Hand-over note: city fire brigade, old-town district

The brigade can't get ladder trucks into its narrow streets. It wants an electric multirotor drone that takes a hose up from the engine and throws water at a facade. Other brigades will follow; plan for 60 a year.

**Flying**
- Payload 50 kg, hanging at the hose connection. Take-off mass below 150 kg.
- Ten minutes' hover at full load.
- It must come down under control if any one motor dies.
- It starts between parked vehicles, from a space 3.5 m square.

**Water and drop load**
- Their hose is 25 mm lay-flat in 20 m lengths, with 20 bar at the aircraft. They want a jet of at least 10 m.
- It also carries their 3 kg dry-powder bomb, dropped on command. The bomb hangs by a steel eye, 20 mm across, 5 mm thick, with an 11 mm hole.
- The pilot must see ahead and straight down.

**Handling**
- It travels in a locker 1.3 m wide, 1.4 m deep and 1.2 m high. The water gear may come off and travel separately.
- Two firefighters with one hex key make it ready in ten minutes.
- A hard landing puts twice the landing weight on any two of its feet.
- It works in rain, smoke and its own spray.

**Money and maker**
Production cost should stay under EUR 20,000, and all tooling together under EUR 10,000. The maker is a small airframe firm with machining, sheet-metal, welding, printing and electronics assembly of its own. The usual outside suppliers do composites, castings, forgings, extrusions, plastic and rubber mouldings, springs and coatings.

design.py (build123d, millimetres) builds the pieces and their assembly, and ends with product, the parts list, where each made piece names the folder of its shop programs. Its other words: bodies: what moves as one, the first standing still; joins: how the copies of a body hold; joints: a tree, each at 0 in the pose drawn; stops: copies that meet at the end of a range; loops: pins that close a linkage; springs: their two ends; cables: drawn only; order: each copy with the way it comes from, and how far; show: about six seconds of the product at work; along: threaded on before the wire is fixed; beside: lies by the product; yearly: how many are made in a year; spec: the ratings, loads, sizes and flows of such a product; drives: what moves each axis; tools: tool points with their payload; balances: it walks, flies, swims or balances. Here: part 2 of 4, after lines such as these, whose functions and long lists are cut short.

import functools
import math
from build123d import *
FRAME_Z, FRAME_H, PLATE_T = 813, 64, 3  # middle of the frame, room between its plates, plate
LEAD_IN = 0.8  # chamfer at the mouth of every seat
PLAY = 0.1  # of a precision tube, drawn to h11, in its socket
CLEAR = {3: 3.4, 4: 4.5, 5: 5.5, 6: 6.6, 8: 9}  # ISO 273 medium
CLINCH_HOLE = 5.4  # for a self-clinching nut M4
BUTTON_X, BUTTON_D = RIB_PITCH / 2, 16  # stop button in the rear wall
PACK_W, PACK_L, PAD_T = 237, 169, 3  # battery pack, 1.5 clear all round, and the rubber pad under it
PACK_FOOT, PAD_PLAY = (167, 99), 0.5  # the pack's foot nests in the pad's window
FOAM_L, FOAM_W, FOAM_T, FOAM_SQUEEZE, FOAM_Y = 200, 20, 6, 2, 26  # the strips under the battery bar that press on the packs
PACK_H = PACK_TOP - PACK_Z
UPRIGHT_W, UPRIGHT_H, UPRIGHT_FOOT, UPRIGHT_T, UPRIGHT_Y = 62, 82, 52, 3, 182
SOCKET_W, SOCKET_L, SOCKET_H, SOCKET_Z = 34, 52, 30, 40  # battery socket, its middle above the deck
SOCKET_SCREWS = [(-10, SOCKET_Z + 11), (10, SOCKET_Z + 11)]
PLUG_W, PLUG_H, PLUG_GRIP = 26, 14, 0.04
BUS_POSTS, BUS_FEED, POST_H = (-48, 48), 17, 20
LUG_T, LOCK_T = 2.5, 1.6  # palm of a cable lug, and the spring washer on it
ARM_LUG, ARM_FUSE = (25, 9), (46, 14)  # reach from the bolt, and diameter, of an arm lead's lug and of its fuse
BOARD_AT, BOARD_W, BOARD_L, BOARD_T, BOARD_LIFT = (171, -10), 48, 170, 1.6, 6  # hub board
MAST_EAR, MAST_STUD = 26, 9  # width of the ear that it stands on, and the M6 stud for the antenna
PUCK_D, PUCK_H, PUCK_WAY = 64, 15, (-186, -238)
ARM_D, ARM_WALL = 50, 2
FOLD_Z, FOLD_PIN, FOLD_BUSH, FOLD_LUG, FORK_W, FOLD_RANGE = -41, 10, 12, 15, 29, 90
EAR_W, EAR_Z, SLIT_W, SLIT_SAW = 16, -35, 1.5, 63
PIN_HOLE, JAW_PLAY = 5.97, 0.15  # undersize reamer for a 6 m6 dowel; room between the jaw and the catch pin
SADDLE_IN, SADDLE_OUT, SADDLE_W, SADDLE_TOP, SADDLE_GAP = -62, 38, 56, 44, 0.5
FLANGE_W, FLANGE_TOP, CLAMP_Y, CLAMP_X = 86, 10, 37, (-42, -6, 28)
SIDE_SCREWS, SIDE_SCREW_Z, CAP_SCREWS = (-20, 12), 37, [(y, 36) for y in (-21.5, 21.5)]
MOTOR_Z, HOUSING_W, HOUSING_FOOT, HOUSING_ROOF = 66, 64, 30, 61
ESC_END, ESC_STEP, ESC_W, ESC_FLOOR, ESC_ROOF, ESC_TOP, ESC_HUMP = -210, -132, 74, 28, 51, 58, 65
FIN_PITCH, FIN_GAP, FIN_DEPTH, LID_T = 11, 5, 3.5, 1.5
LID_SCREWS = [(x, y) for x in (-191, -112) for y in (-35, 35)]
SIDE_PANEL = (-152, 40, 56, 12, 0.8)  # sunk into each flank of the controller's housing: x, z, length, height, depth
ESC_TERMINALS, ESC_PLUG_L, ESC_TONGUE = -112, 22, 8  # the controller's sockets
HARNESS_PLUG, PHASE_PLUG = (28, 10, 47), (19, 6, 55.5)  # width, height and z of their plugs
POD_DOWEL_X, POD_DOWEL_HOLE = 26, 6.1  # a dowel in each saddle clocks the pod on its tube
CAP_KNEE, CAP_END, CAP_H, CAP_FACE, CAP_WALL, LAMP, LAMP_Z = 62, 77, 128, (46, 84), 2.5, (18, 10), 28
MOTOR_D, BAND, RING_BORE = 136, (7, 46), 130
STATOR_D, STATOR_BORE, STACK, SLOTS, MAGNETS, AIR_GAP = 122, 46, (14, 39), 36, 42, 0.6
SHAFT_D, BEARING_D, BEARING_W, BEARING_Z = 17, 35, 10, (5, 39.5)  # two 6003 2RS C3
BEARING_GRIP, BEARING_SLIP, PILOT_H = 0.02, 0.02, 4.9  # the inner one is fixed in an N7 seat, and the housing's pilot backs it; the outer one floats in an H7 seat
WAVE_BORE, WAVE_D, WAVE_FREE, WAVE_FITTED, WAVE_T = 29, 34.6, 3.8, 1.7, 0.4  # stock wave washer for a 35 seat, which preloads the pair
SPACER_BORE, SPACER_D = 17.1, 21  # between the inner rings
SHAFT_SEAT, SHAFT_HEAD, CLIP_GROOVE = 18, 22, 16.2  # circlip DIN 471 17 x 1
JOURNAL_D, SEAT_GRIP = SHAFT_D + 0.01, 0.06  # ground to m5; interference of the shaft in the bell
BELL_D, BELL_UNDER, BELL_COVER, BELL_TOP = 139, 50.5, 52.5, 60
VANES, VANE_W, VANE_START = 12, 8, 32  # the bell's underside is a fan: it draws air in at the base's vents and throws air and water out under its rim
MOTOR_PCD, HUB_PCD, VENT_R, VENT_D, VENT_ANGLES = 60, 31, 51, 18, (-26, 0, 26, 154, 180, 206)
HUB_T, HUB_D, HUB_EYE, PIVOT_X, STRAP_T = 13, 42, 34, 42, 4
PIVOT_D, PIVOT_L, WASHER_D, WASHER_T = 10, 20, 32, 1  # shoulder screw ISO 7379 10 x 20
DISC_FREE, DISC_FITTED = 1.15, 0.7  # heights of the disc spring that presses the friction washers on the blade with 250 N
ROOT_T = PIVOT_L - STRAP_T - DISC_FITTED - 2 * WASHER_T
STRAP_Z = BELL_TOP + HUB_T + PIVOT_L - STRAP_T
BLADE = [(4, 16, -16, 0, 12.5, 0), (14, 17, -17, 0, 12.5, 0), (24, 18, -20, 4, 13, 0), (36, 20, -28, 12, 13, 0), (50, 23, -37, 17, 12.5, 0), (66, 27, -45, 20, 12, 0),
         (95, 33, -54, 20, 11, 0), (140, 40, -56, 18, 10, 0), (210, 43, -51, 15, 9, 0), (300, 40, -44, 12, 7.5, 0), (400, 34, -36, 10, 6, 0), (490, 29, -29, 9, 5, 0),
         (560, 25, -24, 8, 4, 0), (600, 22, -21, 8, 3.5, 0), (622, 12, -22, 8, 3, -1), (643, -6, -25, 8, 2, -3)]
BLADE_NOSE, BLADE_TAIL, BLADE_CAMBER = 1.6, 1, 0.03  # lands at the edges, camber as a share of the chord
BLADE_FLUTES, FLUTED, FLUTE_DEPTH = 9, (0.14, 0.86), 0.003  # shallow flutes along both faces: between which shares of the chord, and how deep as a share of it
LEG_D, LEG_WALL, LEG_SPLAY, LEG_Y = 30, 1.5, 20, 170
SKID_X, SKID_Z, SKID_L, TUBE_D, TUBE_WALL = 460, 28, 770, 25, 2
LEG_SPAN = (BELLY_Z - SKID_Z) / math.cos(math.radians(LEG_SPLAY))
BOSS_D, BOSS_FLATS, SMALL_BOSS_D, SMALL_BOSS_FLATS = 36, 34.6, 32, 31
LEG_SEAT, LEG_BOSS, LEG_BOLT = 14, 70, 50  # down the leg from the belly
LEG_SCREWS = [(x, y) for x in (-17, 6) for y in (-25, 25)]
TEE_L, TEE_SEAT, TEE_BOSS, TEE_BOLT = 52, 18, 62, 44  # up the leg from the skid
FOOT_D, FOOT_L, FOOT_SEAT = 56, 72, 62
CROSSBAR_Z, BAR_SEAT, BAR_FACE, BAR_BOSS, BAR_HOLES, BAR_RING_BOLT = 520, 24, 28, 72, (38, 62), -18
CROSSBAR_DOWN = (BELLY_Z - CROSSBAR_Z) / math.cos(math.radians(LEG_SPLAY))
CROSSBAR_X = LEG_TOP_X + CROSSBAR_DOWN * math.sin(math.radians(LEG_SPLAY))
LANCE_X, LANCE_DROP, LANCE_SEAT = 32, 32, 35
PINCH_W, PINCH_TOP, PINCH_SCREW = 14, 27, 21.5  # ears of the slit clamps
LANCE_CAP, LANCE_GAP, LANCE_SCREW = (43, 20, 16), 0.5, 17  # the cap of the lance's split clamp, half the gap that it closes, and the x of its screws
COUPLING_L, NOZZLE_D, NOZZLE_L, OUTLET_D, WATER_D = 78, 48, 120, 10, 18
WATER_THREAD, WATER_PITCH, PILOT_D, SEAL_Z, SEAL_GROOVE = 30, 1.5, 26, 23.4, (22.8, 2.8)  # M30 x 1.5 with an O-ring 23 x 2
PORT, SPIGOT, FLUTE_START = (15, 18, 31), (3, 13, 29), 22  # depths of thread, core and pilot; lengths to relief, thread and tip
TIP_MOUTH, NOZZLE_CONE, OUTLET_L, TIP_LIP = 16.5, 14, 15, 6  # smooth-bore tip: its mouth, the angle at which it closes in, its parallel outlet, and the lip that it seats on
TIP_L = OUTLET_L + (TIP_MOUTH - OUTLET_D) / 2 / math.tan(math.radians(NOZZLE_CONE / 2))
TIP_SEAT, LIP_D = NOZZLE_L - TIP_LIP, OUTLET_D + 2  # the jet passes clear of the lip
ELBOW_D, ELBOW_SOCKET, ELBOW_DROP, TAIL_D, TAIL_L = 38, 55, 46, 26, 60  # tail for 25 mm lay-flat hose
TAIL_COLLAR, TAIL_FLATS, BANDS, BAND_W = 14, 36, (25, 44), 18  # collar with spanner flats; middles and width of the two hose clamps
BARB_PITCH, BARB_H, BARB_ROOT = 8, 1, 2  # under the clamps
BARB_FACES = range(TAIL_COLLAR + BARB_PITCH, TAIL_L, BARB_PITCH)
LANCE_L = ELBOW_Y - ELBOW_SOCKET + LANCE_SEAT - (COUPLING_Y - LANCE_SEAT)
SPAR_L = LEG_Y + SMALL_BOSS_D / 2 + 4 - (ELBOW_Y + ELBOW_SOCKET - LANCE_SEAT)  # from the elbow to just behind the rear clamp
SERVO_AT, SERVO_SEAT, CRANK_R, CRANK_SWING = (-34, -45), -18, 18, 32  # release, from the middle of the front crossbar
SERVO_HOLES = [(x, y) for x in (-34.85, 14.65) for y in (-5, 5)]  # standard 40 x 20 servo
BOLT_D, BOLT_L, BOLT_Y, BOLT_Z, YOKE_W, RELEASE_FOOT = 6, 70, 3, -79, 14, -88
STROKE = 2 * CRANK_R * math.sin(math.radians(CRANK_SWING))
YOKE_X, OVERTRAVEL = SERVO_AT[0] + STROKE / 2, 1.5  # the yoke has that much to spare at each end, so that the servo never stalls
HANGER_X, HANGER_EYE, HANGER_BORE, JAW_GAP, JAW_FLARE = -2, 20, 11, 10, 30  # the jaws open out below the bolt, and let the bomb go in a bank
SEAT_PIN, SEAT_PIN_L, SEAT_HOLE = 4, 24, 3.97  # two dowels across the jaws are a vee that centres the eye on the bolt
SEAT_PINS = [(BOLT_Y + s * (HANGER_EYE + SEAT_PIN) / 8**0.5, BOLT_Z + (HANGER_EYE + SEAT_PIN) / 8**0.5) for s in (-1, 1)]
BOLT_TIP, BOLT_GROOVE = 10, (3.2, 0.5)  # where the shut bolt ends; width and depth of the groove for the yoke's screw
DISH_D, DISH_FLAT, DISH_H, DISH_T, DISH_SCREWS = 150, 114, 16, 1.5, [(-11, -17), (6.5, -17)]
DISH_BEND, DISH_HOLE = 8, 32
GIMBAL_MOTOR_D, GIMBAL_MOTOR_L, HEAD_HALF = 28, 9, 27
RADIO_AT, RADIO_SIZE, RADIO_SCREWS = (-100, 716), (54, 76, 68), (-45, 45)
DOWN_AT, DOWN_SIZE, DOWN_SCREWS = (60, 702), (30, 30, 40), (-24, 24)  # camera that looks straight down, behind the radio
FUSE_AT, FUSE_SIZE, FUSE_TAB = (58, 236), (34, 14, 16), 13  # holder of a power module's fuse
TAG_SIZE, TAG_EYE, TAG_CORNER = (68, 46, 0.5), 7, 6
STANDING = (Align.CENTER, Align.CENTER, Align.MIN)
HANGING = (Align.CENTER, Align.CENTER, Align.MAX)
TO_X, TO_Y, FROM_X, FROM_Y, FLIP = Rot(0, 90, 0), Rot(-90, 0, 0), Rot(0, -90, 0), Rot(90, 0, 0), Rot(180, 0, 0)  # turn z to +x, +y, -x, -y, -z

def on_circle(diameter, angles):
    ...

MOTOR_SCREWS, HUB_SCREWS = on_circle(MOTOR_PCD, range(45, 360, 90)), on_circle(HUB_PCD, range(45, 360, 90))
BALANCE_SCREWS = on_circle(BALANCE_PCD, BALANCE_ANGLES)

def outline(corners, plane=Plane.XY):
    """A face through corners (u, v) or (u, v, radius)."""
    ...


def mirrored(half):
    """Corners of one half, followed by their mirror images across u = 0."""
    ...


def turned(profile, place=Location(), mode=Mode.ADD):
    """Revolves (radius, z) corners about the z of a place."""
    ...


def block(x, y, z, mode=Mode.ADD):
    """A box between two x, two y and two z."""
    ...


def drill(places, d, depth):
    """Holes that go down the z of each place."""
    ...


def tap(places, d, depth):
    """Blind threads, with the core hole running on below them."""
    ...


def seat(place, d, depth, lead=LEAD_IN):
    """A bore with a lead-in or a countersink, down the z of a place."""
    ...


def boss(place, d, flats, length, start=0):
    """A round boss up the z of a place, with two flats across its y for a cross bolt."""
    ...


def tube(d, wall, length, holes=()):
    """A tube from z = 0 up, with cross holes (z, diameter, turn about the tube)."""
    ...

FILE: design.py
# ================================================================ pod
def make_pod_saddle():
    """One of the two halves that clamp the tube; tapped on -y, so that a pair mates."""
    half, flange = SADDLE_W / 2, FLANGE_W / 2
    with BuildPart() as saddle:
        section = mirrored([(flange, SADDLE_GAP), (flange, FLANGE_TOP), (27, FLANGE_TOP, 5.5), (20.5, 22, 5.5), (half, 30), (half, SADDLE_TOP)])
        extrude(outline(section, Plane.YZ.offset(SADDLE_IN)), SADDLE_OUT - SADDLE_IN)
        drill([Pos(SADDLE_OUT, 0, 0) * TO_X], ARM_D, SADDLE_OUT - SADDLE_IN)
        stops = [SADDLE_IN - 20, *CLAMP_X]
        with BuildSketch():
            for a, b in zip(stops, stops[1:]):  # scallops between the bolt bosses
                with Locations(*[((a + b) / 2, s * (flange + 1)) for s in (-1, 1)]):
                    RectangleRounded(b - a - 14, 23, 5.5)
            with Locations(((SADDLE_IN + POD_DOWEL_X) / 2, 0)):  # window that saves weight
                RectangleRounded(POD_DOWEL_X - SADDLE_IN - 16, 28, 6.5)
        extrude(amount=SADDLE_TOP, mode=Mode.SUBTRACT)
        drill([Pos(POD_DOWEL_X, 0, SADDLE_TOP)], PIN_HOLE, SADDLE_TOP)
        drill([Pos(x, CLAMP_Y, FLANGE_TOP) for x in CLAMP_X], CLEAR[5], FLANGE_TOP)
        drill([Pos(x, -CLAMP_Y, FLANGE_TOP) for x in CLAMP_X], 5, FLANGE_TOP)
        drill([Pos(x, half, SIDE_SCREW_Z) * TO_Y for x in SIDE_SCREWS], 5, SADDLE_W)
        tap([Pos(SADDLE_OUT, y, z) * TO_X for y, z in CAP_SCREWS], 4, 10)
    return saddle.part


def esc_outline():
    """Plan of the controller's compartment and of its lid, with a boss at each screw."""
    half = ESC_W / 2
    with BuildSketch() as plan:
        side = [(ESC_END, half, 10), (SADDLE_IN - 19, half, 20), (SADDLE_IN - 2, HOUSING_W / 2)]
        add(outline([*side, *[(u, -v, *r) for u, v, *r in side[::-1]]]))
        with Locations(*LID_SCREWS):
            Circle(5)
        fillet([v for v in plan.vertices() if any(abs(math.dist((v.X, v.Y), s) - 5) < 0.01 and abs(abs(v.Y) - half) < 0.01 for s in LID_SCREWS)], 5.5)
    return plan.sketch


def make_drive_housing():
    """Straddles a saddle; carries the motor outboard and its controller inboard."""
    half, room = HOUSING_W / 2, ESC_W / 2 - 2.5
    with BuildPart() as housing:
        block((SADDLE_IN - 2, SADDLE_OUT), (-half, half), (HOUSING_FOOT, MOTOR_Z))
        extrude(Pos(0, 0, ESC_FLOOR) * esc_outline(), ESC_HUMP - ESC_FLOOR)
        block((ESC_END, ESC_STEP), (-50, 50), (ESC_TOP, ESC_HUMP), Mode.SUBTRACT)
        for start, count, top in ((ESC_END + 13, 6, ESC_TOP), (ESC_STEP + 9, 5, ESC_HUMP)):  # cooling ribs
            with Locations(*[(start + k * FIN_PITCH, 0, top) for k in range(count)]):
                Box(FIN_GAP, 100, 2 * FIN_DEPTH, mode=Mode.SUBTRACT)
        add(Pos(0, 0, MOTOR_Z) * ring(BEARING_D - 4, BEARING_D - 0.1, PILOT_H))  # pilot for the motor's foot, which also backs the fixed bearing's outer ring
        x, z, length, high, deep = SIDE_PANEL
        with BuildSketch(*[Plane.XZ.offset(s * ESC_W / 2) for s in (-1, 1)]):
            with Locations((x, z)):
                RectangleRounded(length, high, 3)
        extrude(amount=deep, both=True, mode=Mode.SUBTRACT)
        with BuildSketch():  # the controller's compartment
            with Locations((ESC_END + 3, 0)):
                Rectangle(SADDLE_IN - ESC_END - 20, 2 * room, align=(Align.MIN, Align.CENTER))
            with Locations(*[(x, y) for x, y in LID_SCREWS if x > ESC_STEP]):
                Circle(5, mode=Mode.SUBTRACT)
            with Locations(*[(x - 10, y) for x, y in LID_SCREWS if x < ESC_STEP]):
                RectangleRounded(30, 10, 4.9, mode=Mode.SUBTRACT)
            offset(amount=-5.5)
            offset(amount=5.5)
        extrude(amount=ESC_ROOF, mode=Mode.SUBTRACT)
        extrude(outline([(ESC_STEP + 4, -26.5, 5.5), (SADDLE_IN, -26.5), (SADDLE_IN, 26.5), (ESC_STEP + 4, 26.5, 5.5)]), HOUSING_ROOF - 2, mode=Mode.SUBTRACT)
        extrude(outline([(SADDLE_IN - 6, -26.5, 5.5), (SADDLE_OUT, -26.5), (SADDLE_OUT, 26.5), (SADDLE_IN - 6, 26.5, 5.5)]), HOUSING_ROOF, mode=Mode.SUBTRACT)
        bed = SADDLE_W / 2 + 0.05  # its ledges rest on the saddle
        extrude(outline([(SADDLE_IN - 12, -bed, 5.5), (SADDLE_OUT, -bed), (SADDLE_OUT, bed), (SADDLE_IN - 12, bed, 5.5)]), SADDLE_TOP, mode=Mode.SUBTRACT)
        drill([Pos(-VENT_R, 0, MOTOR_Z)], VENT_D, 10)  # way for the phase wires
        drill([Pos(x, y, MOTOR_Z) for x, y in MOTOR_SCREWS], CLEAR[6], 10)
        drill([Pos(x, half, SIDE_SCREW_Z) * TO_Y for x in SIDE_SCREWS], CLEAR[5], HOUSING_W)
        tap([Pos(x, y, ESC_FLOOR) * FLIP for x, y in LID_SCREWS], 3, 8)
    return housing.part


def make_controller_lid():
    with BuildPart() as lid:
        extrude(esc_outline(), LID_T)
        drill([Pos(x, y, LID_T) for x, y in LID_SCREWS], CLEAR[3], LID_T)
    return lid.part


def cap_body(inset):
    sections = []
    for x, (w, h), r in ((SADDLE_OUT, (HOUSING_W, CAP_H), 7), (CAP_KNEE - inset / 3, (HOUSING_W, CAP_H), 7), (CAP_END - inset, CAP_FACE, 7)):
        sections.append(outline([(sy * (w / 2 - inset), sz * (h / 2 - inset), r - inset) for sy, sz in ((1, 1), (-1, 1), (-1, -1), (1, -1))], Plane.YZ.offset(x)))
    with BuildPart() as body:
        loft(sections, ruled=True)
    return body.part


def make_pod_cap():
    screws, seat_x = [(y, s * z) for y, z in CAP_SCREWS for s in (1, -1)], SADDLE_OUT + 4

    def notches(x, width):
        """One at each screw, open to the cap's side."""
        with BuildSketch(Plane.YZ.offset(x)) as slots:
            with Locations(*[(y + math.copysign(10, y), z) for y, z in screws]):
                SlotCenterToCenter(20, width)
        return slots.sketch

    with BuildPart() as cap:
        add(cap_body(0))
        for s in (-1, 1):  # ridges that carry the line of the tube on
            turned([(0, 0), (15, 0), (15, 16), (9, 26), (0, 26)], Pos(SADDLE_OUT, s * 21, 0) * TO_X)
        add(cap_body(CAP_WALL), mode=Mode.SUBTRACT)
        with BuildPart(mode=Mode.PRIVATE) as wells:
            extrude(notches(SADDLE_OUT, 11), CAP_END)
            add(cap_body(1), mode=Mode.INTERSECT)
        add(wells.part)
        extrude(notches(seat_x, 8), CAP_END, mode=Mode.SUBTRACT)
        drill([Pos(seat_x, y, z) * TO_X for y, z in screws], CLEAR[4], seat_x - SADDLE_OUT)
        with BuildSketch(Plane.YZ.offset(CAP_END)):
            with Locations((0, LAMP_Z)):
                RectangleRounded(LAMP[0] + 0.4, LAMP[1] + 0.4, 3)
        extrude(amount=-CAP_WALL - 1, mode=Mode.SUBTRACT)
    return cap.part


# ================================================================ motor and propeller: origin in the motor's foot
def make_motor_base():
    r, slip, tower = (BEARING_D - BEARING_GRIP) / 2, (BEARING_D + BEARING_SLIP) / 2, STATOR_BORE / 2 - 0.02
    low, high, top, rim = BEARING_Z[0] + BEARING_W, BEARING_Z[1] - WAVE_FITTED, BEARING_Z[1] + BEARING_W - 0.5, MOTOR_D / 2 - 1
    with BuildPart() as base:
        turned([(r + 0.5, 0), (38, 0), (40, 2), (rim - 1, 2), (rim, 3), (rim, 5.5), (rim - 4, 5.5), (37, 5.5), (37, 12), (26, 12), (26, STACK[0]), (tower, STACK[0]),
                (tower, top - LEAD_IN), (tower - LEAD_IN, top), (slip + 0.5, top), (slip, top - 0.5), (slip, high), (r - 2, high), (r - 2, low), (r, low), (r, 0.5)])
        drill([Pos(x, y, 12) for x, y in MOTOR_SCREWS], 6, 12)
        drill([Pos(x, y, 6) for x, y in on_circle(2 * VENT_R, VENT_ANGLES)], VENT_D, 6)
    return base.part


def make_motor_bell():
    r, spigot, rim = SHAFT_SEAT / 2, RING_BORE / 2 - 0.02, BELL_D / 2
    with BuildPart() as bell:
        turned([(r, BELL_UNDER), (VANE_START, BELL_UNDER), (VANE_START + 4, BAND[1]), (spigot - 2.5, BAND[1]), (spigot - 2.5, BAND[1] - 4), (spigot - 0.5, BAND[1] - 4), (spigot, BAND[1] - 3.5),
                (spigot, BAND[1]), (rim, BAND[1]), (rim, BELL_COVER - 1), (rim - 1, BELL_COVER), (46, BELL_COVER), (24, 55), (22, 57), (22, BELL_TOP - 0.5), (21.5, BELL_TOP), (r + 0.4, BELL_TOP), (r, BELL_TOP - 0.4)])
        with BuildSketch(Plane.XY.offset(BELL_UNDER)):  # air ways between the vanes, open at the rim
            Circle(rim + 1)
            Circle(VANE_START - 1, mode=Mode.SUBTRACT)
            with PolarLocations(rim, VANES):
                Rectangle(2 * rim - VANE_START, VANE_W, mode=Mode.SUBTRACT)
        extrude(amount=-BELL_UNDER, mode=Mode.SUBTRACT)
        drill([Pos(x, y, BELL_TOP) for x, y in HUB_SCREWS], 5, 10)
        drill([Pos(x, y, BELL_COVER) for x, y in BALANCE_SCREWS], 3, 10)
    return bell.part


def make_bearing_spacer():
    """Between the inner rings; it takes the thrust to the fixed bearing."""
    return ring(SPACER_BORE, SPACER_D, BEARING_Z[1] - BEARING_Z[0] - BEARING_W)


def make_motor_shaft():
    r, fit, head, groove = JOURNAL_D / 2, (SHAFT_SEAT + SEAT_GRIP) / 2, SHAFT_HEAD / 2, BEARING_Z[0]
    with BuildPart() as shaft:
        turned([(0, 2), (r - 0.5, 2), (r, 2.5), (r, groove - 1.1), (CLIP_GROOVE / 2, groove - 1.1), (CLIP_GROOVE / 2, groove), (r, groove), (r, BELL_UNDER), (fit, BELL_UNDER + 1),
                (fit, BELL_TOP), (head, BELL_TOP), (head, BELL_TOP + 2.5), (head - 0.5, BELL_TOP + 3), (0, BELL_TOP + 3)])
    return shaft.part


def hub_outline():
    """A round middle and an eye for each blade, blended."""
    with BuildSketch() as plan:
        Circle(HUB_D / 2)
        with Locations((-PIVOT_X, 0), (PIVOT_X, 0)):
            Circle(HUB_EYE / 2)
        Rectangle(2 * PIVOT_X, 20)
        fillet([v for v in plan.vertices() if abs(abs(v.Y) - 10) < 0.01], 5.5)
    return plan.sketch


def make_propeller_hub():
    high = STRAP_Z - BELL_TOP
    with BuildPart() as hub:
        extrude(hub_outline(), HUB_T)
        Cylinder(HUB_D / 2, high, align=STANDING)
        seat(FLIP, SHAFT_HEAD + 0.05, 3.5)
        drill([Pos(0, 0, high)], 18, high)
        drill([Pos(x, y, high) for x, y in HUB_SCREWS], CLEAR[5], high)
        drill([Pos(s * PIVOT_X, 0, HUB_T) for s in (-1, 1)], 8, HUB_T)
    return hub.part


def make_propeller_strap():
    with BuildPart() as strap:
        extrude(hub_outline(), STRAP_T)
        drill([Pos(x, y, STRAP_T) for x, y in HUB_SCREWS], CLEAR[5], STRAP_T)
        drill([Pos(s * PIVOT_X, 0, STRAP_T) for s in (-1, 1)], PIVOT_D + 0.05, STRAP_T)
    return strap.part


def blade_point(station, s, side, sense, sunk=0):
    """At that share of the chord from the leading edge, on the back (1) or the face (-1)."""
    x, lead, trail, angle, thick, rise = station
    y, land = lead + (trail - lead) * s, BLADE_NOSE + (BLADE_TAIL - BLADE_NOSE) * s
    camber = 4 * BLADE_CAMBER * (lead - trail) * s * (1 - s) * min(angle / 8, 1)
    half = land / 2 + (thick - land) / 2 * 2.85 * s**0.5 * (1 - s)**1.25 - sunk * (lead - trail)
    return Vector(x, sense * y, rise + y * math.tan(math.radians(angle)) + camber + side * half)


def blade_skin(station, side, sense):
    """One side of a section: the nose, the flutes and the tail."""
    (first, last), pitch = FLUTED, (FLUTED[1] - FLUTED[0]) / BLADE_FLUTES
    spans = [[(0, 0), (first / 4, 0), (first, 0)], *[[(first + (k + n / 2) * pitch, FLUTE_DEPTH * (n == 1)) for n in range(3)] for k in range(BLADE_FLUTES)], [(last, 0), ((last + 1) / 2, 0), (1, 0)]]
    return [Edge.make_spline([blade_point(station, s, side, sense, sunk) for s, sunk in span], parameters=[0, 0.5, 1]) for span in spans]


@functools.cache
def blade(sense):
    """Bought in matched, balanced pairs, with a steel bush moulded into the solid eye; origin on the pivot, x to the tip, thrust up."""
    sections = []
    for station in BLADE:
        nose, tail = (Edge.make_line(blade_point(station, s, 1, sense), blade_point(station, s, -1, sense)) for s in (0, 1))
        sections.append(Wire([*blade_skin(station, 1, sense), tail, *blade_skin(station, -1, sense)[::-1], nose]))
    r, half = WASHER_D / 2 + 1.5, ROOT_T / 2
    with BuildPart() as piece:
        add(Solid.make_loft(sections))
        turned([(0, -half), (r - 0.3, -half), (r, 0), (r - 0.3, half), (0, half)])
        drill([Pos(0, 0, half)], PIVOT_D + 0.2, ROOT_T)
    return piece.part


def make_blade_ccw():
    return blade(1)


def make_blade_cw():
    return blade(-1)


# ================================================================ landing gear
def make_leg_socket():
    """Origin on the belly; z up the leg."""
    level = Rot(0, LEG_SPLAY, 0)
    with BuildPart() as socket:
        with BuildSketch(Plane.XY.offset(-16)):
            with Locations((-3.5, 0)):
                RectangleRounded(46, 64, 4)
        extrude(amount=30)
        split(bisect_by=Plane(level), keep=Keep.BOTTOM)
        boss(FLIP, BOSS_D, BOSS_FLATS, LEG_BOSS, 15)
        seat(Pos(0, 0, -LEG_BOSS) * FLIP, LEG_D + PLAY, LEG_BOSS - LEG_SEAT)
        drill([Pos(0, BOSS_D, -LEG_BOLT) * TO_Y], CLEAR[5], 2 * BOSS_D)
        tap([level * Pos(x, y, 0) for x, y in LEG_SCREWS], 5, 10.5)
    return socket.part


def make_leg():
    """From its lower end up."""
    return tube(LEG_D, LEG_WALL, LEG_SPAN - LEG_SEAT - TEE_SEAT, [(z - TEE_SEAT, CLEAR[5], 0) for z in (TEE_BOLT, LEG_SPAN - CROSSBAR_DOWN + BAR_RING_BOLT, LEG_SPAN - LEG_BOLT)])


def make_skid_tee():
    """Origin on the skid's axis, which is y; z up the leg."""
    r = BOSS_D / 2
    with BuildPart() as tee:
        extrude(outline(mirrored([(r, -16, 15), (r, 16)]), Plane.XZ), TEE_L / 2, both=True)
        boss(Location(), BOSS_D, BOSS_FLATS, TEE_BOSS, 15)
        seat(Pos(0, 0, TEE_BOSS), LEG_D + PLAY, TEE_BOSS - TEE_SEAT)
        for turn in (TO_Y, FROM_Y):
            seat(turn * Pos(0, 0, TEE_L / 2), TUBE_D + PLAY, TEE_L / 2)
        drill([Pos(0, BOSS_D, TEE_BOLT) * TO_Y, Pos(BOSS_D, 0, 0) * TO_X], CLEAR[5], 2 * BOSS_D)
    return tee.part


def make_skid():
    return tube(TUBE_D, TUBE_WALL, SKID_L, [(SKID_L / 2 + y, CLEAR[5], 90) for y in (-LEG_Y, LEG_Y)])


def make_skid_foot():
    """Ribbed rubber boot; origin at its mouth."""
    r, bore = FOOT_D / 2, TUBE_D / 2 + 0.05
    with BuildPart() as foot:
        ribs = [c for z in (14, 26, 38) for c in ((r - 2, z - 2), (r - 3.5, z), (r - 2, z + 2))]
        turned([(bore + 1, 0), (r - 8, 0), (r - 2, 6), *ribs, (r - 2, 46), (r, 50), (r, FOOT_L - 4), (r - 4, FOOT_L), (17, FOOT_L), (15, FOOT_L - 3), (9, FOOT_L - 3), (8, FOOT_L - 6),
                (0, FOOT_L - 6), (0, FOOT_SEAT), (bore, FOOT_SEAT), (bore, 1)])
    return foot.part


def make_crossbar_clamp():
    """Origin where the axes of leg and crossbar meet; z up the leg."""
    inboard = Rot(0, LEG_SPLAY, 0) * FROM_X
    with BuildPart() as clamp:
        boss(Location(), BOSS_D, BOSS_FLATS, 27, -32)
        block((-45, 0), (-BOSS_FLATS / 2, BOSS_FLATS / 2), (-9, 27))
        split(bisect_by=Plane(inboard * Pos(0, 0, BAR_FACE)), keep=Keep.BOTTOM)
        boss(inboard * Rot(0, 0, 90), SMALL_BOSS_D, SMALL_BOSS_FLATS, BAR_BOSS, BAR_FACE - 1)
        seat(inboard * Pos(0, 0, BAR_BOSS), TUBE_D + PLAY, BAR_BOSS - BAR_SEAT)
        seat(Pos(0, 0, 27), LEG_D + PLAY, 30)
        seat(Pos(0, 0, -32) * FLIP, LEG_D + PLAY, 30)
        drill([Pos(0, BOSS_D, BAR_RING_BOLT) * TO_Y], CLEAR[5], 2 * BOSS_D)
        drill([Rot(0, LEG_SPLAY, 0) * Pos(-x, 0, 17) for x in BAR_HOLES], CLEAR[4], 34)
    return clamp.part


def make_crossbar():
    return tube(TUBE_D, TUBE_WALL, 2 * (CROSSBAR_X - BAR_SEAT), [(z - BAR_SEAT, CLEAR[4], 90) for x in BAR_HOLES for z in (x, 2 * CROSSBAR_X - x)])


# ================================================================ lance
def pinch_ring():
    """Section of a slit collar for a 25 tube, its ears up; square below its middle."""
    r = SMALL_BOSS_D / 2
    with BuildSketch() as ring:
        Circle(r)
        Rectangle(PINCH_W, PINCH_TOP, align=(Align.CENTER, Align.MIN))
        fillet([v for v in ring.vertices() if 10 < v.Y < r], 4.2)
        Rectangle(2 * r, r, align=(Align.CENTER, Align.MAX))
    return ring.sketch


def pinch(place, length):
    """Bore, slit and screw of such a collar, which lies along the z of a place with its ears up its y."""
    for turn in (Rot(), FLIP):
        seat(place * turn * Pos(0, 0, length / 2), TUBE_D + PLAY, length / 2)
    with Locations(place * Pos(0, 20, 0)):
        Box(SLIT_W, 20, length, mode=Mode.SUBTRACT)
    drill([place * Pos(PINCH_W / 2, PINCH_SCREW, 0) * TO_X], 4, PINCH_W)
    drill([place * Pos(PINCH_W / 2, PINCH_SCREW, 0) * TO_X], CLEAR[4], PINCH_W / 2)


ON_BAR = Location(Plane.YZ)


def make_lance_clamp():
    """Origin on the crossbar's axis; under the collar is the upper half of the lance's split clamp."""
    r, half, face = SMALL_BOSS_D / 2, LANCE_CAP[0] / 2, LANCE_GAP - LANCE_DROP
    with BuildPart() as clamp:
        extrude(ON_BAR * pinch_ring(), r, both=True)
        block((-half, half), (-r, r), (face, -r))
        pinch(ON_BAR, SMALL_BOSS_D)
        drill([Pos(0, r, -LANCE_DROP) * TO_Y], TUBE_D, SMALL_BOSS_D)
        tap([Pos(s * LANCE_SCREW, 0, face) * FLIP for s in (-1, 1)], 4, 10)
    return clamp.part


def make_lance_cap():
    """With two of these off, the lance comes away whole; origin on its axis."""
    wide, long, deep = LANCE_CAP
    with BuildPart() as cap:
        block((-wide / 2, wide / 2), (-long / 2, long / 2), (-deep, -LANCE_GAP))
        drill([Pos(0, long / 2, 0) * TO_Y], TUBE_D, long)
        drill([Pos(s * LANCE_SCREW, 0, 0) for s in (-1, 1)], CLEAR[4], deep)
    return cap.part


def make_lance():
    return tube(TUBE_D, TUBE_WALL, LANCE_L)


def make_lance_spar():
    """Dry; it carries the lance on from the elbow to the rear crossbar."""
    return tube(TUBE_D, TUBE_WALL, SPAR_L)


def water_port():
    """(radius, z) of the threaded, sealed port, down from its mouth."""
    r, core, pilot = WATER_THREAD / 2, (WATER_THREAD - WATER_PITCH) / 2, PILOT_D / 2 + 0.025
    a, b, c = PORT
    return [(0, 0), (r, 0), (r, -a), (core, -a), (core, -b), (pilot + LEAD_IN, -b), (pilot, -b - LEAD_IN), (pilot, -c), (0, -c)]


def water_spigot():
    """(radius, z) of what screws into such a port, from its tip up to the shoulder."""
    r, pilot, (groove, wide) = WATER_THREAD / 2, PILOT_D / 2, SEAL_GROOVE
    a, b, c = SPIGOT
    return [(WATER_D / 2, -c), (pilot - 0.6, -c), (pilot, 1 - c), (pilot, -SEAL_Z - wide / 2), (groove / 2, -SEAL_Z - wide / 2), (groove / 2, -SEAL_Z + wide / 2), (pilot, -SEAL_Z + wide / 2),
            (pilot, -b), (r - 1, -b), (r, 1 - b), (r, -a), (r - 1.2, -a), (r - 1.2, 0)]


def make_nozzle_coupling():
    """Bonded on the lance; origin at its rear end."""
    r = NOZZLE_D / 2
    with BuildPart() as coupling:
        turned([(0, 0), (15, 0), (20, 12), (20, 22), (r - 2, 24), (r - 2, 32), (r, 34), (r, COUPLING_L - 2), (r - 2, COUPLING_L), (0, COUPLING_L)])
        seat(FLIP, TUBE_D + PLAY, LANCE_SEAT)
        turned(water_port(), Pos(0, 0, COUPLING_L), Mode.SUBTRACT)
        drill([Pos(0, 0, COUPLING_L)], WATER_D, COUPLING_L)
    return coupling.part


def make_nozzle():
    """Origin at its shoulder."""
    r = NOZZLE_D / 2
    with BuildPart() as nozzle:
        turned([*water_spigot(), (r - 2, 0), (r, 2), (r, 16), (18, 22), (11.5, NOZZLE_L - 1), (10.5, NOZZLE_L), (LIP_D / 2, NOZZLE_L), (LIP_D / 2, TIP_SEAT), (WATER_D / 2, TIP_SEAT)])
        drill([Pos(x, y, NOZZLE_L) for x, y in on_circle(51, range(0, 360, 60))], 21, NOZZLE_L - FLUTE_START)  # grip flutes
    return nozzle.part


def make_nozzle_tip():  # origin in its mouth; bonded in the nozzle, and the water presses it on its seat
    r = (WATER_D - PLAY) / 2
    with BuildPart() as tip:
        turned([(TIP_MOUTH / 2, 0), (r, 0), (r, TIP_L - LEAD_IN), (r - LEAD_IN, TIP_L), (OUTLET_D / 2, TIP_L), (OUTLET_D / 2, TIP_L - OUTLET_L)])
    return tip.part


def make_inlet_elbow():  # origin where its two bores meet
    r = ELBOW_D / 2
    with BuildPart() as elbow:
        extrude(outline(mirrored([(r, -r), (r, r, r - 0.5)]), Plane.XY.offset(-ELBOW_DROP)), ELBOW_DROP + r - 1)
        with Locations(FROM_Y, TO_Y):
            Cylinder(SMALL_BOSS_D / 2, ELBOW_SOCKET, align=STANDING)
        for turn in (FROM_Y, TO_Y):  # lance in front; the spar's socket behind is blind
            seat(turn * Pos(0, 0, ELBOW_SOCKET), TUBE_D + PLAY, LANCE_SEAT)
        turned(water_port(), Pos(0, 0, -ELBOW_DROP) * FLIP, Mode.SUBTRACT)
        drill([FROM_Y * Pos(0, 0, ELBOW_SOCKET)], WATER_D - 1, ELBOW_SOCKET - 3)
        turned([(0, -ELBOW_DROP), (WATER_D / 2, -ELBOW_DROP), (WATER_D / 2, 10), (0, 10 + WATER_D / 2 / math.tan(math.radians(70)))], mode=Mode.SUBTRACT)
    return elbow.part


def make_hose_tail():  # origin at its shoulder
    r, root = TAIL_D / 2, TAIL_D / 2 - BARB_H
    with BuildPart() as tail:
        barbs = [c for z in BARB_FACES for c in ((r, z - BARB_PITCH + 1), (root, z - BARB_ROOT), (root, z), (r, z))]  # their steep faces look at the collar
        turned([*water_spigot(), (19, 0), (20, 1), (20, TAIL_COLLAR - 1), (19, TAIL_COLLAR), (r, TAIL_COLLAR), *barbs, (r, BARB_FACES[-1] + 1), (r - 1.5, TAIL_L), (WATER_D / 2, TAIL_L)])
        for s in (-1, 1):
            block((s * TAIL_FLATS / 2, s * 25), (-20, 20), (0, TAIL_COLLAR), Mode.SUBTRACT)
    return tail.part


# ================================================================ drop release: origin in the middle of the front crossbar
RELEASE_RING = Pos(-13, 0, 0) * ON_BAR


def make_release_body():
    left, right, back, top, jaws = -62, BOLT_TIP, SERVO_SEAT - 6, BOLT_Z + 7, 14
    with BuildPart() as body:
        extrude(RELEASE_RING * pinch_ring(), 23, both=True)
        block((left, right), (back, SERVO_SEAT), (RELEASE_FOOT, -17))
        block((-36, right), (back, 0), (-20, -6))
        block((left, YOKE_X - STROKE - YOKE_W / 2 - OVERTRAVEL), (SERVO_SEAT, BOLT_Y + 7), (RELEASE_FOOT, top))  # guide of the bolt's heel
        block((YOKE_X + YOKE_W / 2 + OVERTRAVEL, right), (SERVO_SEAT, BOLT_Y + jaws), (RELEASE_FOOT, BOLT_Z + jaws))
        mouth = JAW_GAP / 2 + (BOLT_Z - RELEASE_FOOT) * math.tan(math.radians(JAW_FLARE))
        gap = outline(mirrored([(mouth, RELEASE_FOOT), (JAW_GAP / 2, BOLT_Z), (JAW_GAP / 2, BOLT_Z + jaws)]), Plane.XZ)
        extrude(Pos(HANGER_X, BOLT_Y, 0) * gap, jaws + 1, both=True, mode=Mode.SUBTRACT)
        drill([Pos(right, y, z) * TO_X for y, z in SEAT_PINS], SEAT_HOLE, 2 * jaws)
        pinch(RELEASE_RING, 46)
        with BuildSketch(Plane.XZ):
            with Locations((SERVO_AT[0], SERVO_AT[1] - 10.1)):
                RectangleRounded(21.6, 42, 2.2)
        extrude(amount=-back, mode=Mode.SUBTRACT)
        drill([Pos(SERVO_AT[0] + y, SERVO_SEAT, SERVO_AT[1] + x) * TO_Y for x, y in SERVO_HOLES], 3, 6)
        drill([Pos(right, BOLT_Y, BOLT_Z) * TO_X], BOLT_D + 0.1, right - left)
        tap([Pos(x, y, RELEASE_FOOT) * FLIP for x, y in DISH_SCREWS], 3, 8)
    return body.part


def make_release_bolt():
    r, z, (wide, deep) = BOLT_D / 2, BOLT_L - BOLT_TIP + YOKE_X, BOLT_GROOVE
    with BuildPart() as bolt:
        groove = [(r, z - wide / 2), (r - deep, z - wide / 2), (r - deep, z + wide / 2), (r, z + wide / 2)]
        turned([(0, 0), (r - 0.5, 0), (r, 0.5), *groove, (r, BOLT_L - 2), (r - 1, BOLT_L), (0, BOLT_L)])
    return bolt.part


def make_release_yoke():  # origin on the bolt; the crank's pin runs in its slot
    toe = SERVO_SEAT - BOLT_Y + 0.3  # runs along the body's wall, so that the yoke can't tip off the pin
    with BuildPart() as yoke:
        extrude(outline([(8, -8.5), (8, 24), (-4, 24), (-4, -4.5, 4.5), (toe, -4.5), (toe, -8.5)], Plane.YZ), YOKE_W / 2, both=True)
        with BuildSketch(Plane.XZ):
            with Locations((0, 24)):
                SlotOverall(26, 4.2, rotation=90)
        extrude(amount=8, both=True, mode=Mode.SUBTRACT)
        drill([Pos(YOKE_W / 2, 0, 0) * TO_X], BOLT_D + 0.05, YOKE_W)
        drill([Pos(0, 8, 0) * TO_Y], 3, 8)
    return yoke.part


def dish_inside():
    """(radius, depth) of the guard's hollow side."""
    return [(0, 0), (DISH_FLAT / 2, 0), (DISH_D / 2 - DISH_T, DISH_H - DISH_T)]

def make_release_guard():
    """Red dish that keeps a swinging load off the servo; origin in its hollow, z down."""
    _, (a, _), (b, h) = dish_inside()
    slope = math.atan2(h, b - a)
    with BuildPart() as dish:
        turned([(DISH_HOLE / 2, 0), (a, 0, DISH_BEND), (b, h), (b + DISH_T * math.sin(slope), h - DISH_T * math.cos(slope)), (a + DISH_T * math.tan(slope / 2), -DISH_T, DISH_BEND + DISH_T), (DISH_HOLE / 2, -DISH_T)])
        drill([Pos(x, BOLT_Y - y, 0) for x, y in DISH_SCREWS], CLEAR[3], DISH_T)
    return dish.part


# ================================================================ bought parts
def cap_screw(d, length):
    """ISO 4762."""
    r, head = d / 2, {3: 5.5, 4: 7, 5: 8.5, 6: 10}[d] / 2
    with BuildPart() as screw:
        turned([(0, -length), (r * 0.76, -length), (r, 0.12 * d - length), (r, 0), (head, 0), (head, 0.9 * d), (head - 0.08 * d, d), (0, d)])
        with BuildSketch(Plane.XY.offset(d)):
            RegularPolygon({3: 2.5, 4: 3, 5: 4, 6: 5}[d] / 2, 6, major_radius=False)
        extrude(amount=-0.55 * d, mode=Mode.SUBTRACT)
    return screw.part


def button_screw(d, length):
    """ISO 7380."""
    r, head, high = d / 2, {3: 5.7, 4: 7.6, 5: 9.5, 6: 10.5}[d] / 2, 0.55 * d
    with BuildPart() as screw:
        turned([(0, -length), (r * 0.76, -length), (r, 0.12 * d - length), (r, 0), (head, 0), (head, 0.15 * high), (0.8 * head, 0.65 * high), (0.45 * head, high), (0, high)])
        with BuildSketch(Plane.XY.offset(high)):
            RegularPolygon({3: 2, 4: 2.5, 5: 3, 6: 4}[d] / 2, 6, major_radius=False)
        extrude(amount=-0.6 * high, mode=Mode.SUBTRACT)
    return screw.part


def make_countersunk_screw():
    """ISO 10642 M3 x 10."""
    with BuildPart() as screw:
        turned([(0, -10), (1.2, -10), (1.5, -9.7), (1.5, -1.86), (3.36, 0), (0, 0)])
        with BuildSketch():
            RegularPolygon(1, 6, major_radius=False)
        extrude(amount=-1.3, mode=Mode.SUBTRACT)
    return screw.part


def hex_bolt(length):
    """ISO 4017 M6."""
    with BuildPart() as bolt:
        with BuildSketch():
            RegularPolygon(5, 6, major_radius=False)
        extrude(amount=4)
        turned([(0, -length), (2.4, -length), (3, 0.6 - length), (3, 0), (0, 0)])
    return bolt.part


def make_set_screw():
    """ISO 4026 M3 x 5."""
    with BuildPart() as screw:
        turned([(0, -5), (1, -5), (1.5, -4.5), (1.5, 0), (0, 0)])
        with BuildSketch():
            RegularPolygon(0.75, 6, major_radius=False)
        extrude(amount=-2, mode=Mode.SUBTRACT)
    return screw.part


def lock_nut(d):
    """ISO 10511."""
    flats, hexagon, high = {4: (7, 3.2, 5), 5: (8, 4.7, 6.2), 6: (10, 5.2, 7)}[d]
    with BuildPart() as nut:
        with BuildSketch():
            RegularPolygon(flats / 2, 6, major_radius=False)
        extrude(amount=hexagon)
        turned([(0, hexagon), (flats * 0.47, hexagon), (flats * 0.4, high), (0, high)])
        drill([Pos(0, 0, high)], d, high)
    return nut.part


def ring(bore, outside, high):
    return tube(outside, (outside - bore) / 2, high)


def make_clinch_nut():
    """M4; its body stands on the sheet, at z = 0."""
    with BuildPart() as nut:
        turned([(2, -0.9), (CLINCH_HOLE / 2, -0.9), (CLINCH_HOLE / 2, 0), (3.95, 0), (3.95, 2), (2, 2)])
    return nut.part


def spring_washer(bore, outside, high):
    """DIN 127 B, pressed flat."""
    with BuildPart() as washer:
        add(ring(bore, outside, high))
        with Locations(Pos(outside / 2, 0, high / 2) * Rot(30, 0, 0)):
            Box(outside, 0.4, 4 * high, mode=Mode.SUBTRACT)
    return washer.part


def make_disc_spring():
    """DIN 2093 C 20, pressed to its fitted height; its inner edge stands on z = 0."""
    with BuildPart() as disc:
        turned([(5.1, 0), (10, DISC_FITTED - 0.5), (10, DISC_FITTED), (5.1, 0.5)])
    return disc.part


def make_wave_washer():
    """Three waves, pressed to their fitted height; drawn in facets."""
    def section(k):
        z = (WAVE_FITTED - WAVE_T) * (0, 0, 1, 1)[k % 4]
        return Rot(0, 0, 30 * k) * outline([(WAVE_BORE / 2, z), (WAVE_D / 2, z), (WAVE_D / 2, z + WAVE_T), (WAVE_BORE / 2, z + WAVE_T)], Plane.XZ)

    with BuildPart() as washer:
        for k in range(12):
            loft([section(k), section(k + 1)], ruled=True)
    return washer.part


def make_hinge_bush():
    """Wrapped bush, oversize as it is sold; it takes its size from the H7 bore."""
    r, out = FOLD_PIN / 2, FOLD_BUSH / 2 + 0.02
    with BuildPart() as bush:
        turned([(r, 0), (out - 0.2, 0), (out, 0.6), (out, FOLD_LUG - 0.6), (out - 0.2, FOLD_LUG), (r, FOLD_LUG)])
    return bush.part


def make_bearing_outer_ring():
    """With its two seals, which lie below its faces."""
    lip, rim, r = 11.65, 15.4, BEARING_D / 2
    with BuildPart() as outer:
        turned([(lip, 0.5), (rim, 0.5), (rim, 0), (r, 0), (r, BEARING_W), (rim, BEARING_W), (rim, BEARING_W - 0.5), (lip, BEARING_W - 0.5)])
    return outer.part


def dowel(d, length):
    """ISO 2338."""
    with BuildPart() as pin:
        Cylinder(d / 2, length, align=STANDING)
        chamfer(pin.edges().filter_by(GeomType.CIRCLE), d / 10)
    return pin.part


def make_shoulder_screw():
    """ISO 7379 10 x 20; origin at the shoulder's end."""
    with BuildPart() as screw:
        turned([(0, -13), (3.2, -13), (4, -12.2), (4, -2.8), (3.1, -2.8), (3.1, 0), (PIVOT_D / 2, 0), (PIVOT_D / 2, PIVOT_L), (8, PIVOT_L), (8, PIVOT_L + 6), (7, PIVOT_L + 7), (0, PIVOT_L + 7)])
        with BuildSketch(Plane.XY.offset(PIVOT_L + 7)):
            RegularPolygon(2.5, 6, major_radius=False)
        extrude(amount=-4.2, mode=Mode.SUBTRACT)
    return screw.part


def make_thumb_screw():
    """DIN 464 M4 x 12."""
    with BuildPart() as screw:
        turned([(0, -12), (1.5, -12), (2, -11.5), (2, 0), (4, 0), (4, 6), (8, 6), (8, 9), (7.5, 9.5), (0, 9.5)])
    return screw.part


def make_circlip():
    """DIN 471 17 x 1."""
    r = CLIP_GROOVE / 2
    with BuildPart() as clip:
        with BuildSketch():
            with Locations((0, 0.45)):
                Circle(r + 1.85)
            with Locations((0, -r - 1)):
                RectangleRounded(10, 4.4, 1)
            Circle(r, mode=Mode.SUBTRACT)
            Rectangle(3.3, 20, align=(Align.CENTER, Align.MAX), mode=Mode.SUBTRACT)
            with Locations((-3.3, -r - 1.5), (3.3, -r - 1.5)):
                Circle(0.85, mode=Mode.SUBTRACT)
        extrude(amount=1)
    return clip.part


def make_o_ring():
    with BuildPart() as seal:
        Torus(12.25, 1)
    return seal.part


def make_stator():
    """Laminated stack on a spoked hub, with a coil on each tooth."""
    r = STATOR_D / 2
    with BuildPart() as stator:
        with BuildSketch(Plane.XY.offset(STACK[0])):
            Circle(45)
            with PolarLocations(34, 6):
                Circle(7, mode=Mode.SUBTRACT)
            Circle(STATOR_BORE / 2, mode=Mode.SUBTRACT)
            with PolarLocations((44 + r) / 2 - 0.1, SLOTS):
                Rectangle(r - 44, 6)
        extrude(amount=STACK[1] - STACK[0])
        with Locations((0, 0, sum(STACK) / 2)):
            with PolarLocations(52, SLOTS):
                Box(12, 7.4, STACK[1] - STACK[0] + 9)
    return stator.part


def make_magnet_ring():
    """Steel band with the magnets bonded inside."""
    inner = STATOR_D / 2 + AIR_GAP
    with BuildPart() as band:
        add(Pos(0, 0, BAND[0]) * ring(RING_BORE, MOTOR_D, BAND[1] - BAND[0]))
        with Locations((0, 0, sum(STACK) / 2)):
            with PolarLocations(inner + 2, MAGNETS):
                Box(4, 7.5, STACK[1] - STACK[0])
        drill([Rot(0, 0, a) * Pos(MOTOR_D / 2, 0, BAND[1] - 3) * TO_X for a in range(30, 360, 60)], 4, 4)
    return band.part


def esc_tongue(plug, grip=0):
    """Section of the socket that a plug goes over; its cut corner is the key."""
    wide, high, z = plug
    w, h = (wide - 4 - grip) / 2, (high - 3 - grip) / 2
    return outline([(-w, z - h), (w, z - h), (w, z + h - 1.5), (w - 1.5, z + h), (-w, z + h)], Plane.YZ.offset(ESC_TERMINALS))


def esc_plug(plug):
    """It pushes over its socket and latches there; the latch lies within its outline."""
    wide, high, z = plug
    with BuildPart() as body:
        with BuildSketch(Plane.YZ.offset(ESC_TERMINALS)):
            with Locations((0, z)):
                RectangleRounded(wide, high, 1.5)
        extrude(amount=ESC_PLUG_L)
        extrude(esc_tongue(plug, PLUG_GRIP), ESC_TONGUE + 0.5, mode=Mode.SUBTRACT)
    return body.part


def make_speed_controller():
    """Heat spreader, transistors, board, capacitors and the block with its two sockets; in the pod's coordinates."""
    with BuildPart() as esc:
        block((-200, -134), (-27, 27), (ESC_ROOF - 3, ESC_ROOF))
        with Locations((-167, 0, ESC_ROOF - 4.5)):
            with GridLocations(20, 13, 3, 4):
                Box(12, 10, 3)
        block((-202, ESC_TERMINALS - 1), (-28, 28), (ESC_ROOF - 7.6, ESC_ROOF - 6))
        with Locations(*[Pos(-152, y, ESC_ROOF - 13.5) * TO_X for y in (-20, -7, 7, 20)]):
            Cylinder(6, 30)
        with Locations((-185, 0, ESC_ROOF - 8.5)):
            Box(12, 12, 2)
        block((ESC_TERMINALS - 12, ESC_TERMINALS), (-16, 16), (ESC_ROOF - 9, ESC_ROOF + 7.5))
        for plug in (HARNESS_PLUG, PHASE_PLUG):
            extrude(esc_tongue(plug), ESC_TONGUE)
    return esc.part


def make_pod_lamp():
    """Origin in the face of the cap."""
    with BuildPart() as lamp:
        with BuildSketch():
            RectangleRounded(LAMP[0] + 3, LAMP[1] + 3, 4)
        extrude(amount=1.5)
        with BuildSketch():
            RectangleRounded(*LAMP, 3)
        extrude(amount=-8)
    return lamp.part


def make_battery():
    """Cased pack with a foot, a sunk handle, ribs and a gauge."""
    with BuildPart() as pack:
        with BuildSketch():
            RectangleRounded(PACK_W, PACK_L, 9)
        extrude(amount=PACK_H)
        chamfer(pack.edges().group_by(Axis.Z)[0] + pack.edges().group_by(Axis.Z)[-1], 3)
        with BuildSketch():
            RectangleRounded(*PACK_FOOT, 10)
        extrude(amount=0.5 - PAD_T)
        chamfer(pack.edges().group_by(Axis.Z)[0], 1.5)
        with BuildSketch(Plane.XY.offset(PACK_H)):
            RectangleRounded(130, 70, 10)
        extrude(amount=-26, mode=Mode.SUBTRACT)
        block((-66, 66), (-10, 10), (PACK_H - 7, PACK_H - 1))
        with Locations((92, 40, PACK_H)):
            with GridLocations(1, 10, 1, 5):
                Box(12, 5, 2, mode=Mode.SUBTRACT)
        with Locations(*[(x, s * PACK_L / 2, PACK_H / 2) for x in range(-90, 91, 30) for s in (-1, 1)]):
            Box(10, 3, PACK_H - 50, mode=Mode.SUBTRACT)
    return pack.part


def make_bar_foam():
    """Drawn at its free thickness."""
    with BuildPart() as foam:
        Box(FOAM_L, FOAM_W, FOAM_T, align=HANGING)
    return foam.part


def make_battery_socket():
    """In the upright's coordinates. It is lowered over the ends of the feed leads, which its screw terminals then grip."""
    with BuildPart() as socket:
        block((-SOCKET_W / 2, SOCKET_W / 2), (UPRIGHT_T, UPRIGHT_T + SOCKET_L), (SOCKET_Z - SOCKET_H / 2, SOCKET_Z + SOCKET_H / 2))
        chamfer(socket.edges().filter_by(Axis.X).group_by(Axis.Y)[-1].sort_by(Axis.Z)[-1], 8)
        block((-PLUG_W / 2, PLUG_W / 2), (0, 20), (SOCKET_Z - 3 - PLUG_H / 2, SOCKET_Z - 3 + PLUG_H / 2), Mode.SUBTRACT)
        drill([Pos(x, UPRIGHT_T, z) * FROM_Y for x, z in SOCKET_SCREWS], 3, 8)
    return socket.part


def make_battery_plug():
    """It pushes into its socket and latches there; the latch lies within its outline."""
    with BuildPart() as plug:
        with BuildSketch(Plane.XZ.offset(-20)):
            with Locations((0, SOCKET_Z - 3)):
                RectangleRounded(PLUG_W + PLUG_GRIP, PLUG_H + PLUG_GRIP, 2)
        extrude(amount=38)
    return plug.part


def make_bus_post():
    """Moulded insulator with an M6 insert in each end."""
    with BuildPart() as post:
        with BuildSketch():
            RegularPolygon(8, 6, major_radius=False)
        extrude(amount=POST_H)
        drill([Pos(0, 0, POST_H), FLIP], 6, 8)
    return post.part


def lead_end(reach, d):
    """A palm for an M6 bolt, and a barrel that stands on its plane, so that two lie back to back: a lug, or a fuse with the lug's barrel behind it."""
    with BuildPart() as lug:
        with BuildSketch():
            with Locations((4, 0)):
                RectangleRounded(22, 14, 4)
            Circle(3.2, mode=Mode.SUBTRACT)
        extrude(amount=LUG_T)
        with Locations(Pos(11, 0, d / 2) * TO_X):
            Cylinder(d / 2, reach - 19, align=STANDING)
            Cylinder(ARM_LUG[1] / 2, reach - 11, align=STANDING)
    return lug.part


def make_feed_lug():
    """Right-angle tube lug."""
    with BuildPart() as lug:
        with BuildSketch():
            with Locations((-8, 0)):
                RectangleRounded(32, 15, 5)
            Circle(3.2, mode=Mode.SUBTRACT)
        extrude(amount=LUG_T)
        with Locations((-BUS_FEED, 0, 0)):
            Cylinder(6.5, 20, align=STANDING)
    return lug.part


def make_board_spacer():
    """Hexagon standoff M3 x 6, male and female."""
    with BuildPart() as spacer:
        with BuildSketch():
            RegularPolygon(2.75, 6, major_radius=False)
        extrude(amount=BOARD_LIFT)
        Cylinder(1.5, 6, align=HANGING)
        drill([Pos(0, 0, BOARD_LIFT)], 3, 5)
    return spacer.part


def module(length, width, high, ribs=0):
    """A cased electronics unit that stands on z = 0."""
    with BuildPart() as case:
        with BuildSketch():
            RectangleRounded(length, width, 4)
        extrude(amount=high)
        chamfer(case.edges().group_by(Axis.Z)[-1], 1.5)
        if ribs:
            with Locations((0, 0, high)):
                with GridLocations(5, 1, ribs, 1):
                    Box(2.5, width - 10, 4, mode=Mode.SUBTRACT)
    return case.part


def make_supply_fuse():
    """Capped holder with a blade fuse in it, and a tab for its screw."""
    with BuildPart() as holder:
        add(module(*FUSE_SIZE))
        with BuildSketch():
            with Locations((0, FUSE_TAB / 2)):
                SlotCenterToCenter(FUSE_TAB, 10, rotation=90)
        extrude(amount=3)
        drill([Pos(0, FUSE_TAB, 3)], CLEAR[3], 3)
    return holder.part


def make_flight_controller():
    with BuildPart() as unit:
        add(module(72, 44, 18))
        with Locations(*[(s * 36, y, 9) for s in (-1, 1) for y in (-12, 0, 12)]):  # latching sockets
            Box(8, 9, 5, mode=Mode.SUBTRACT)
        extrude(outline([(-5, 2), (5, 2), (0, -10)], Plane.XY.offset(18)), -0.5, mode=Mode.SUBTRACT)  # heading arrow
    return unit.part


def make_radio():
    """Origin on the box's side; z away from it. Its two stub aerials point aft."""
    deep, wide, high = RADIO_SIZE
    with BuildPart() as radio:
        add(module(high, wide, deep, 9))
        with BuildSketch():
            SlotOverall(2 * RADIO_SCREWS[1] + 12, 14, rotation=90)
            with Locations(*[(0, y) for y in RADIO_SCREWS]):
                Circle(CLEAR[4] / 2, mode=Mode.SUBTRACT)
        extrude(amount=3)
        with Locations(*[Pos(x, wide / 2, 30) * TO_Y for x in (-20, 20)]):
            Cylinder(4.5, 90, align=STANDING)
    return radio.part


def make_down_camera():
    """Origin on the box's side; z away from it. It looks along x, which is down."""
    deep, wide, high = DOWN_SIZE
    with BuildPart() as camera:
        add(module(high, wide, deep))
        with BuildSketch():
            SlotOverall(2 * DOWN_SCREWS[1] + 12, 14, rotation=90)
            with Locations(*[(0, y) for y in DOWN_SCREWS]):
                Circle(CLEAR[4] / 2, mode=Mode.SUBTRACT)
        extrude(amount=3)
        with Locations(Pos(high / 2, 0, deep / 2) * TO_X):
            Cylinder(8, 6, align=STANDING)
    return camera.part


def make_antenna():
    r = PUCK_D / 2
    with BuildPart() as puck:
        turned([(0, 0), (r - 2, 0), (r, 2), (r, PUCK_H - 3, 4), (r - 12, PUCK_H), (0, PUCK_H)])
        drill([FLIP], 6, MAST_STUD + 2)
    return puck.part


def make_tag():
    """Origin in its eye."""
    (length, width, thick), c = TAG_SIZE, TAG_CORNER
    with BuildPart() as tag:
        extrude(outline([(-c, -c, c), (length - c, -c, 2), (length - c, width - c, 2), (-c, width - c, 2)]), thick)
        drill([Pos(0, 0, thick)], TAG_EYE, thick)
    return tag.part


def make_tag_tie():
    """Drawn tight round the leg and the corner of the tag, its tail cut off."""
    bore = LEG_D + TAG_SIZE[2]
    with BuildPart() as tie:
        add(Pos(0, 0, -1.25) * ring(bore, bore + 2, 2.5))
        block((-2.5, 2.5), (bore / 2, bore / 2 + 3.6), (-2.35, 2.35))
    return tie.part


def grommet(hole, cable):
    """Origin on the plate's upper face; its tapered lip is pushed through the hole."""
    bore, r = cable / 2, hole / 2
    with BuildPart() as piece:
        turned([(bore, -PLATE_T - 2), (r, -PLATE_T - 2), (r + 1.5, -PLATE_T), (r, -PLATE_T), (r, 0), (r + 2.25, 0), (r + 2.25, 2, 1.5), (bore, 2)])
    return piece.part


def make_wire_sleeve():
    """Lines the phase wires' way through housing and motor base; origin on its collar."""
    r = VENT_D / 2
    with BuildPart() as sleeve:
        turned([(r - 1, -1), (r + 2, -1), (r + 2, 0), (r, 0), (r, 11), (r - 1, 11)])
    return sleeve.part


def make_stop_button():
    """16 mm panel button; origin on the panel's face."""
    r = BUTTON_D / 2
    with BuildPart() as button:
        turned([(0, 2.3), (6, 2.3), (6, 2), (r, 2), (r + 1, 1), (r + 1, 0), (r, 0), (r, -15), (7, -15), (7, -26), (0, -26)])
        with Locations(*[(x, 0, -26) for x in (-4, 0, 4)]):  # solder tabs
            Box(0.5, 2.8, 7, align=HANGING)
    return button.part


def make_button_nut():
    with BuildPart() as nut:
        with BuildSketch():
            RegularPolygon(9, 6, major_radius=False)
            Circle(BUTTON_D / 2, mode=Mode.SUBTRACT)
        extrude(amount=3)
    return nut.part


# The gimbal's pieces have their origin in the middle of the camera; each motor stands on the floor of a recess and turns what lies beyond it.
GIMBAL_MOTORS = [turn * Pos(0, 0, reach + GIMBAL_MOTOR_L) * FLIP for turn, reach in ((Rot(), 70), (TO_Y, 48), (TO_X, HEAD_HALF + 0.2))]  # yaw, roll, pitch


def make_gimbal_stator():
    with BuildPart() as stator:
        turned([(2.5, 0), (GIMBAL_MOTOR_D / 2, 0), (GIMBAL_MOTOR_D / 2, 1.5), (5, 1.5), (5, 7), (2.5, 7)])
        with Locations((0, 0, 4.5)):
            with PolarLocations(7.8, 12):
                Box(6, 2.2, 4.5)
    return stator.part
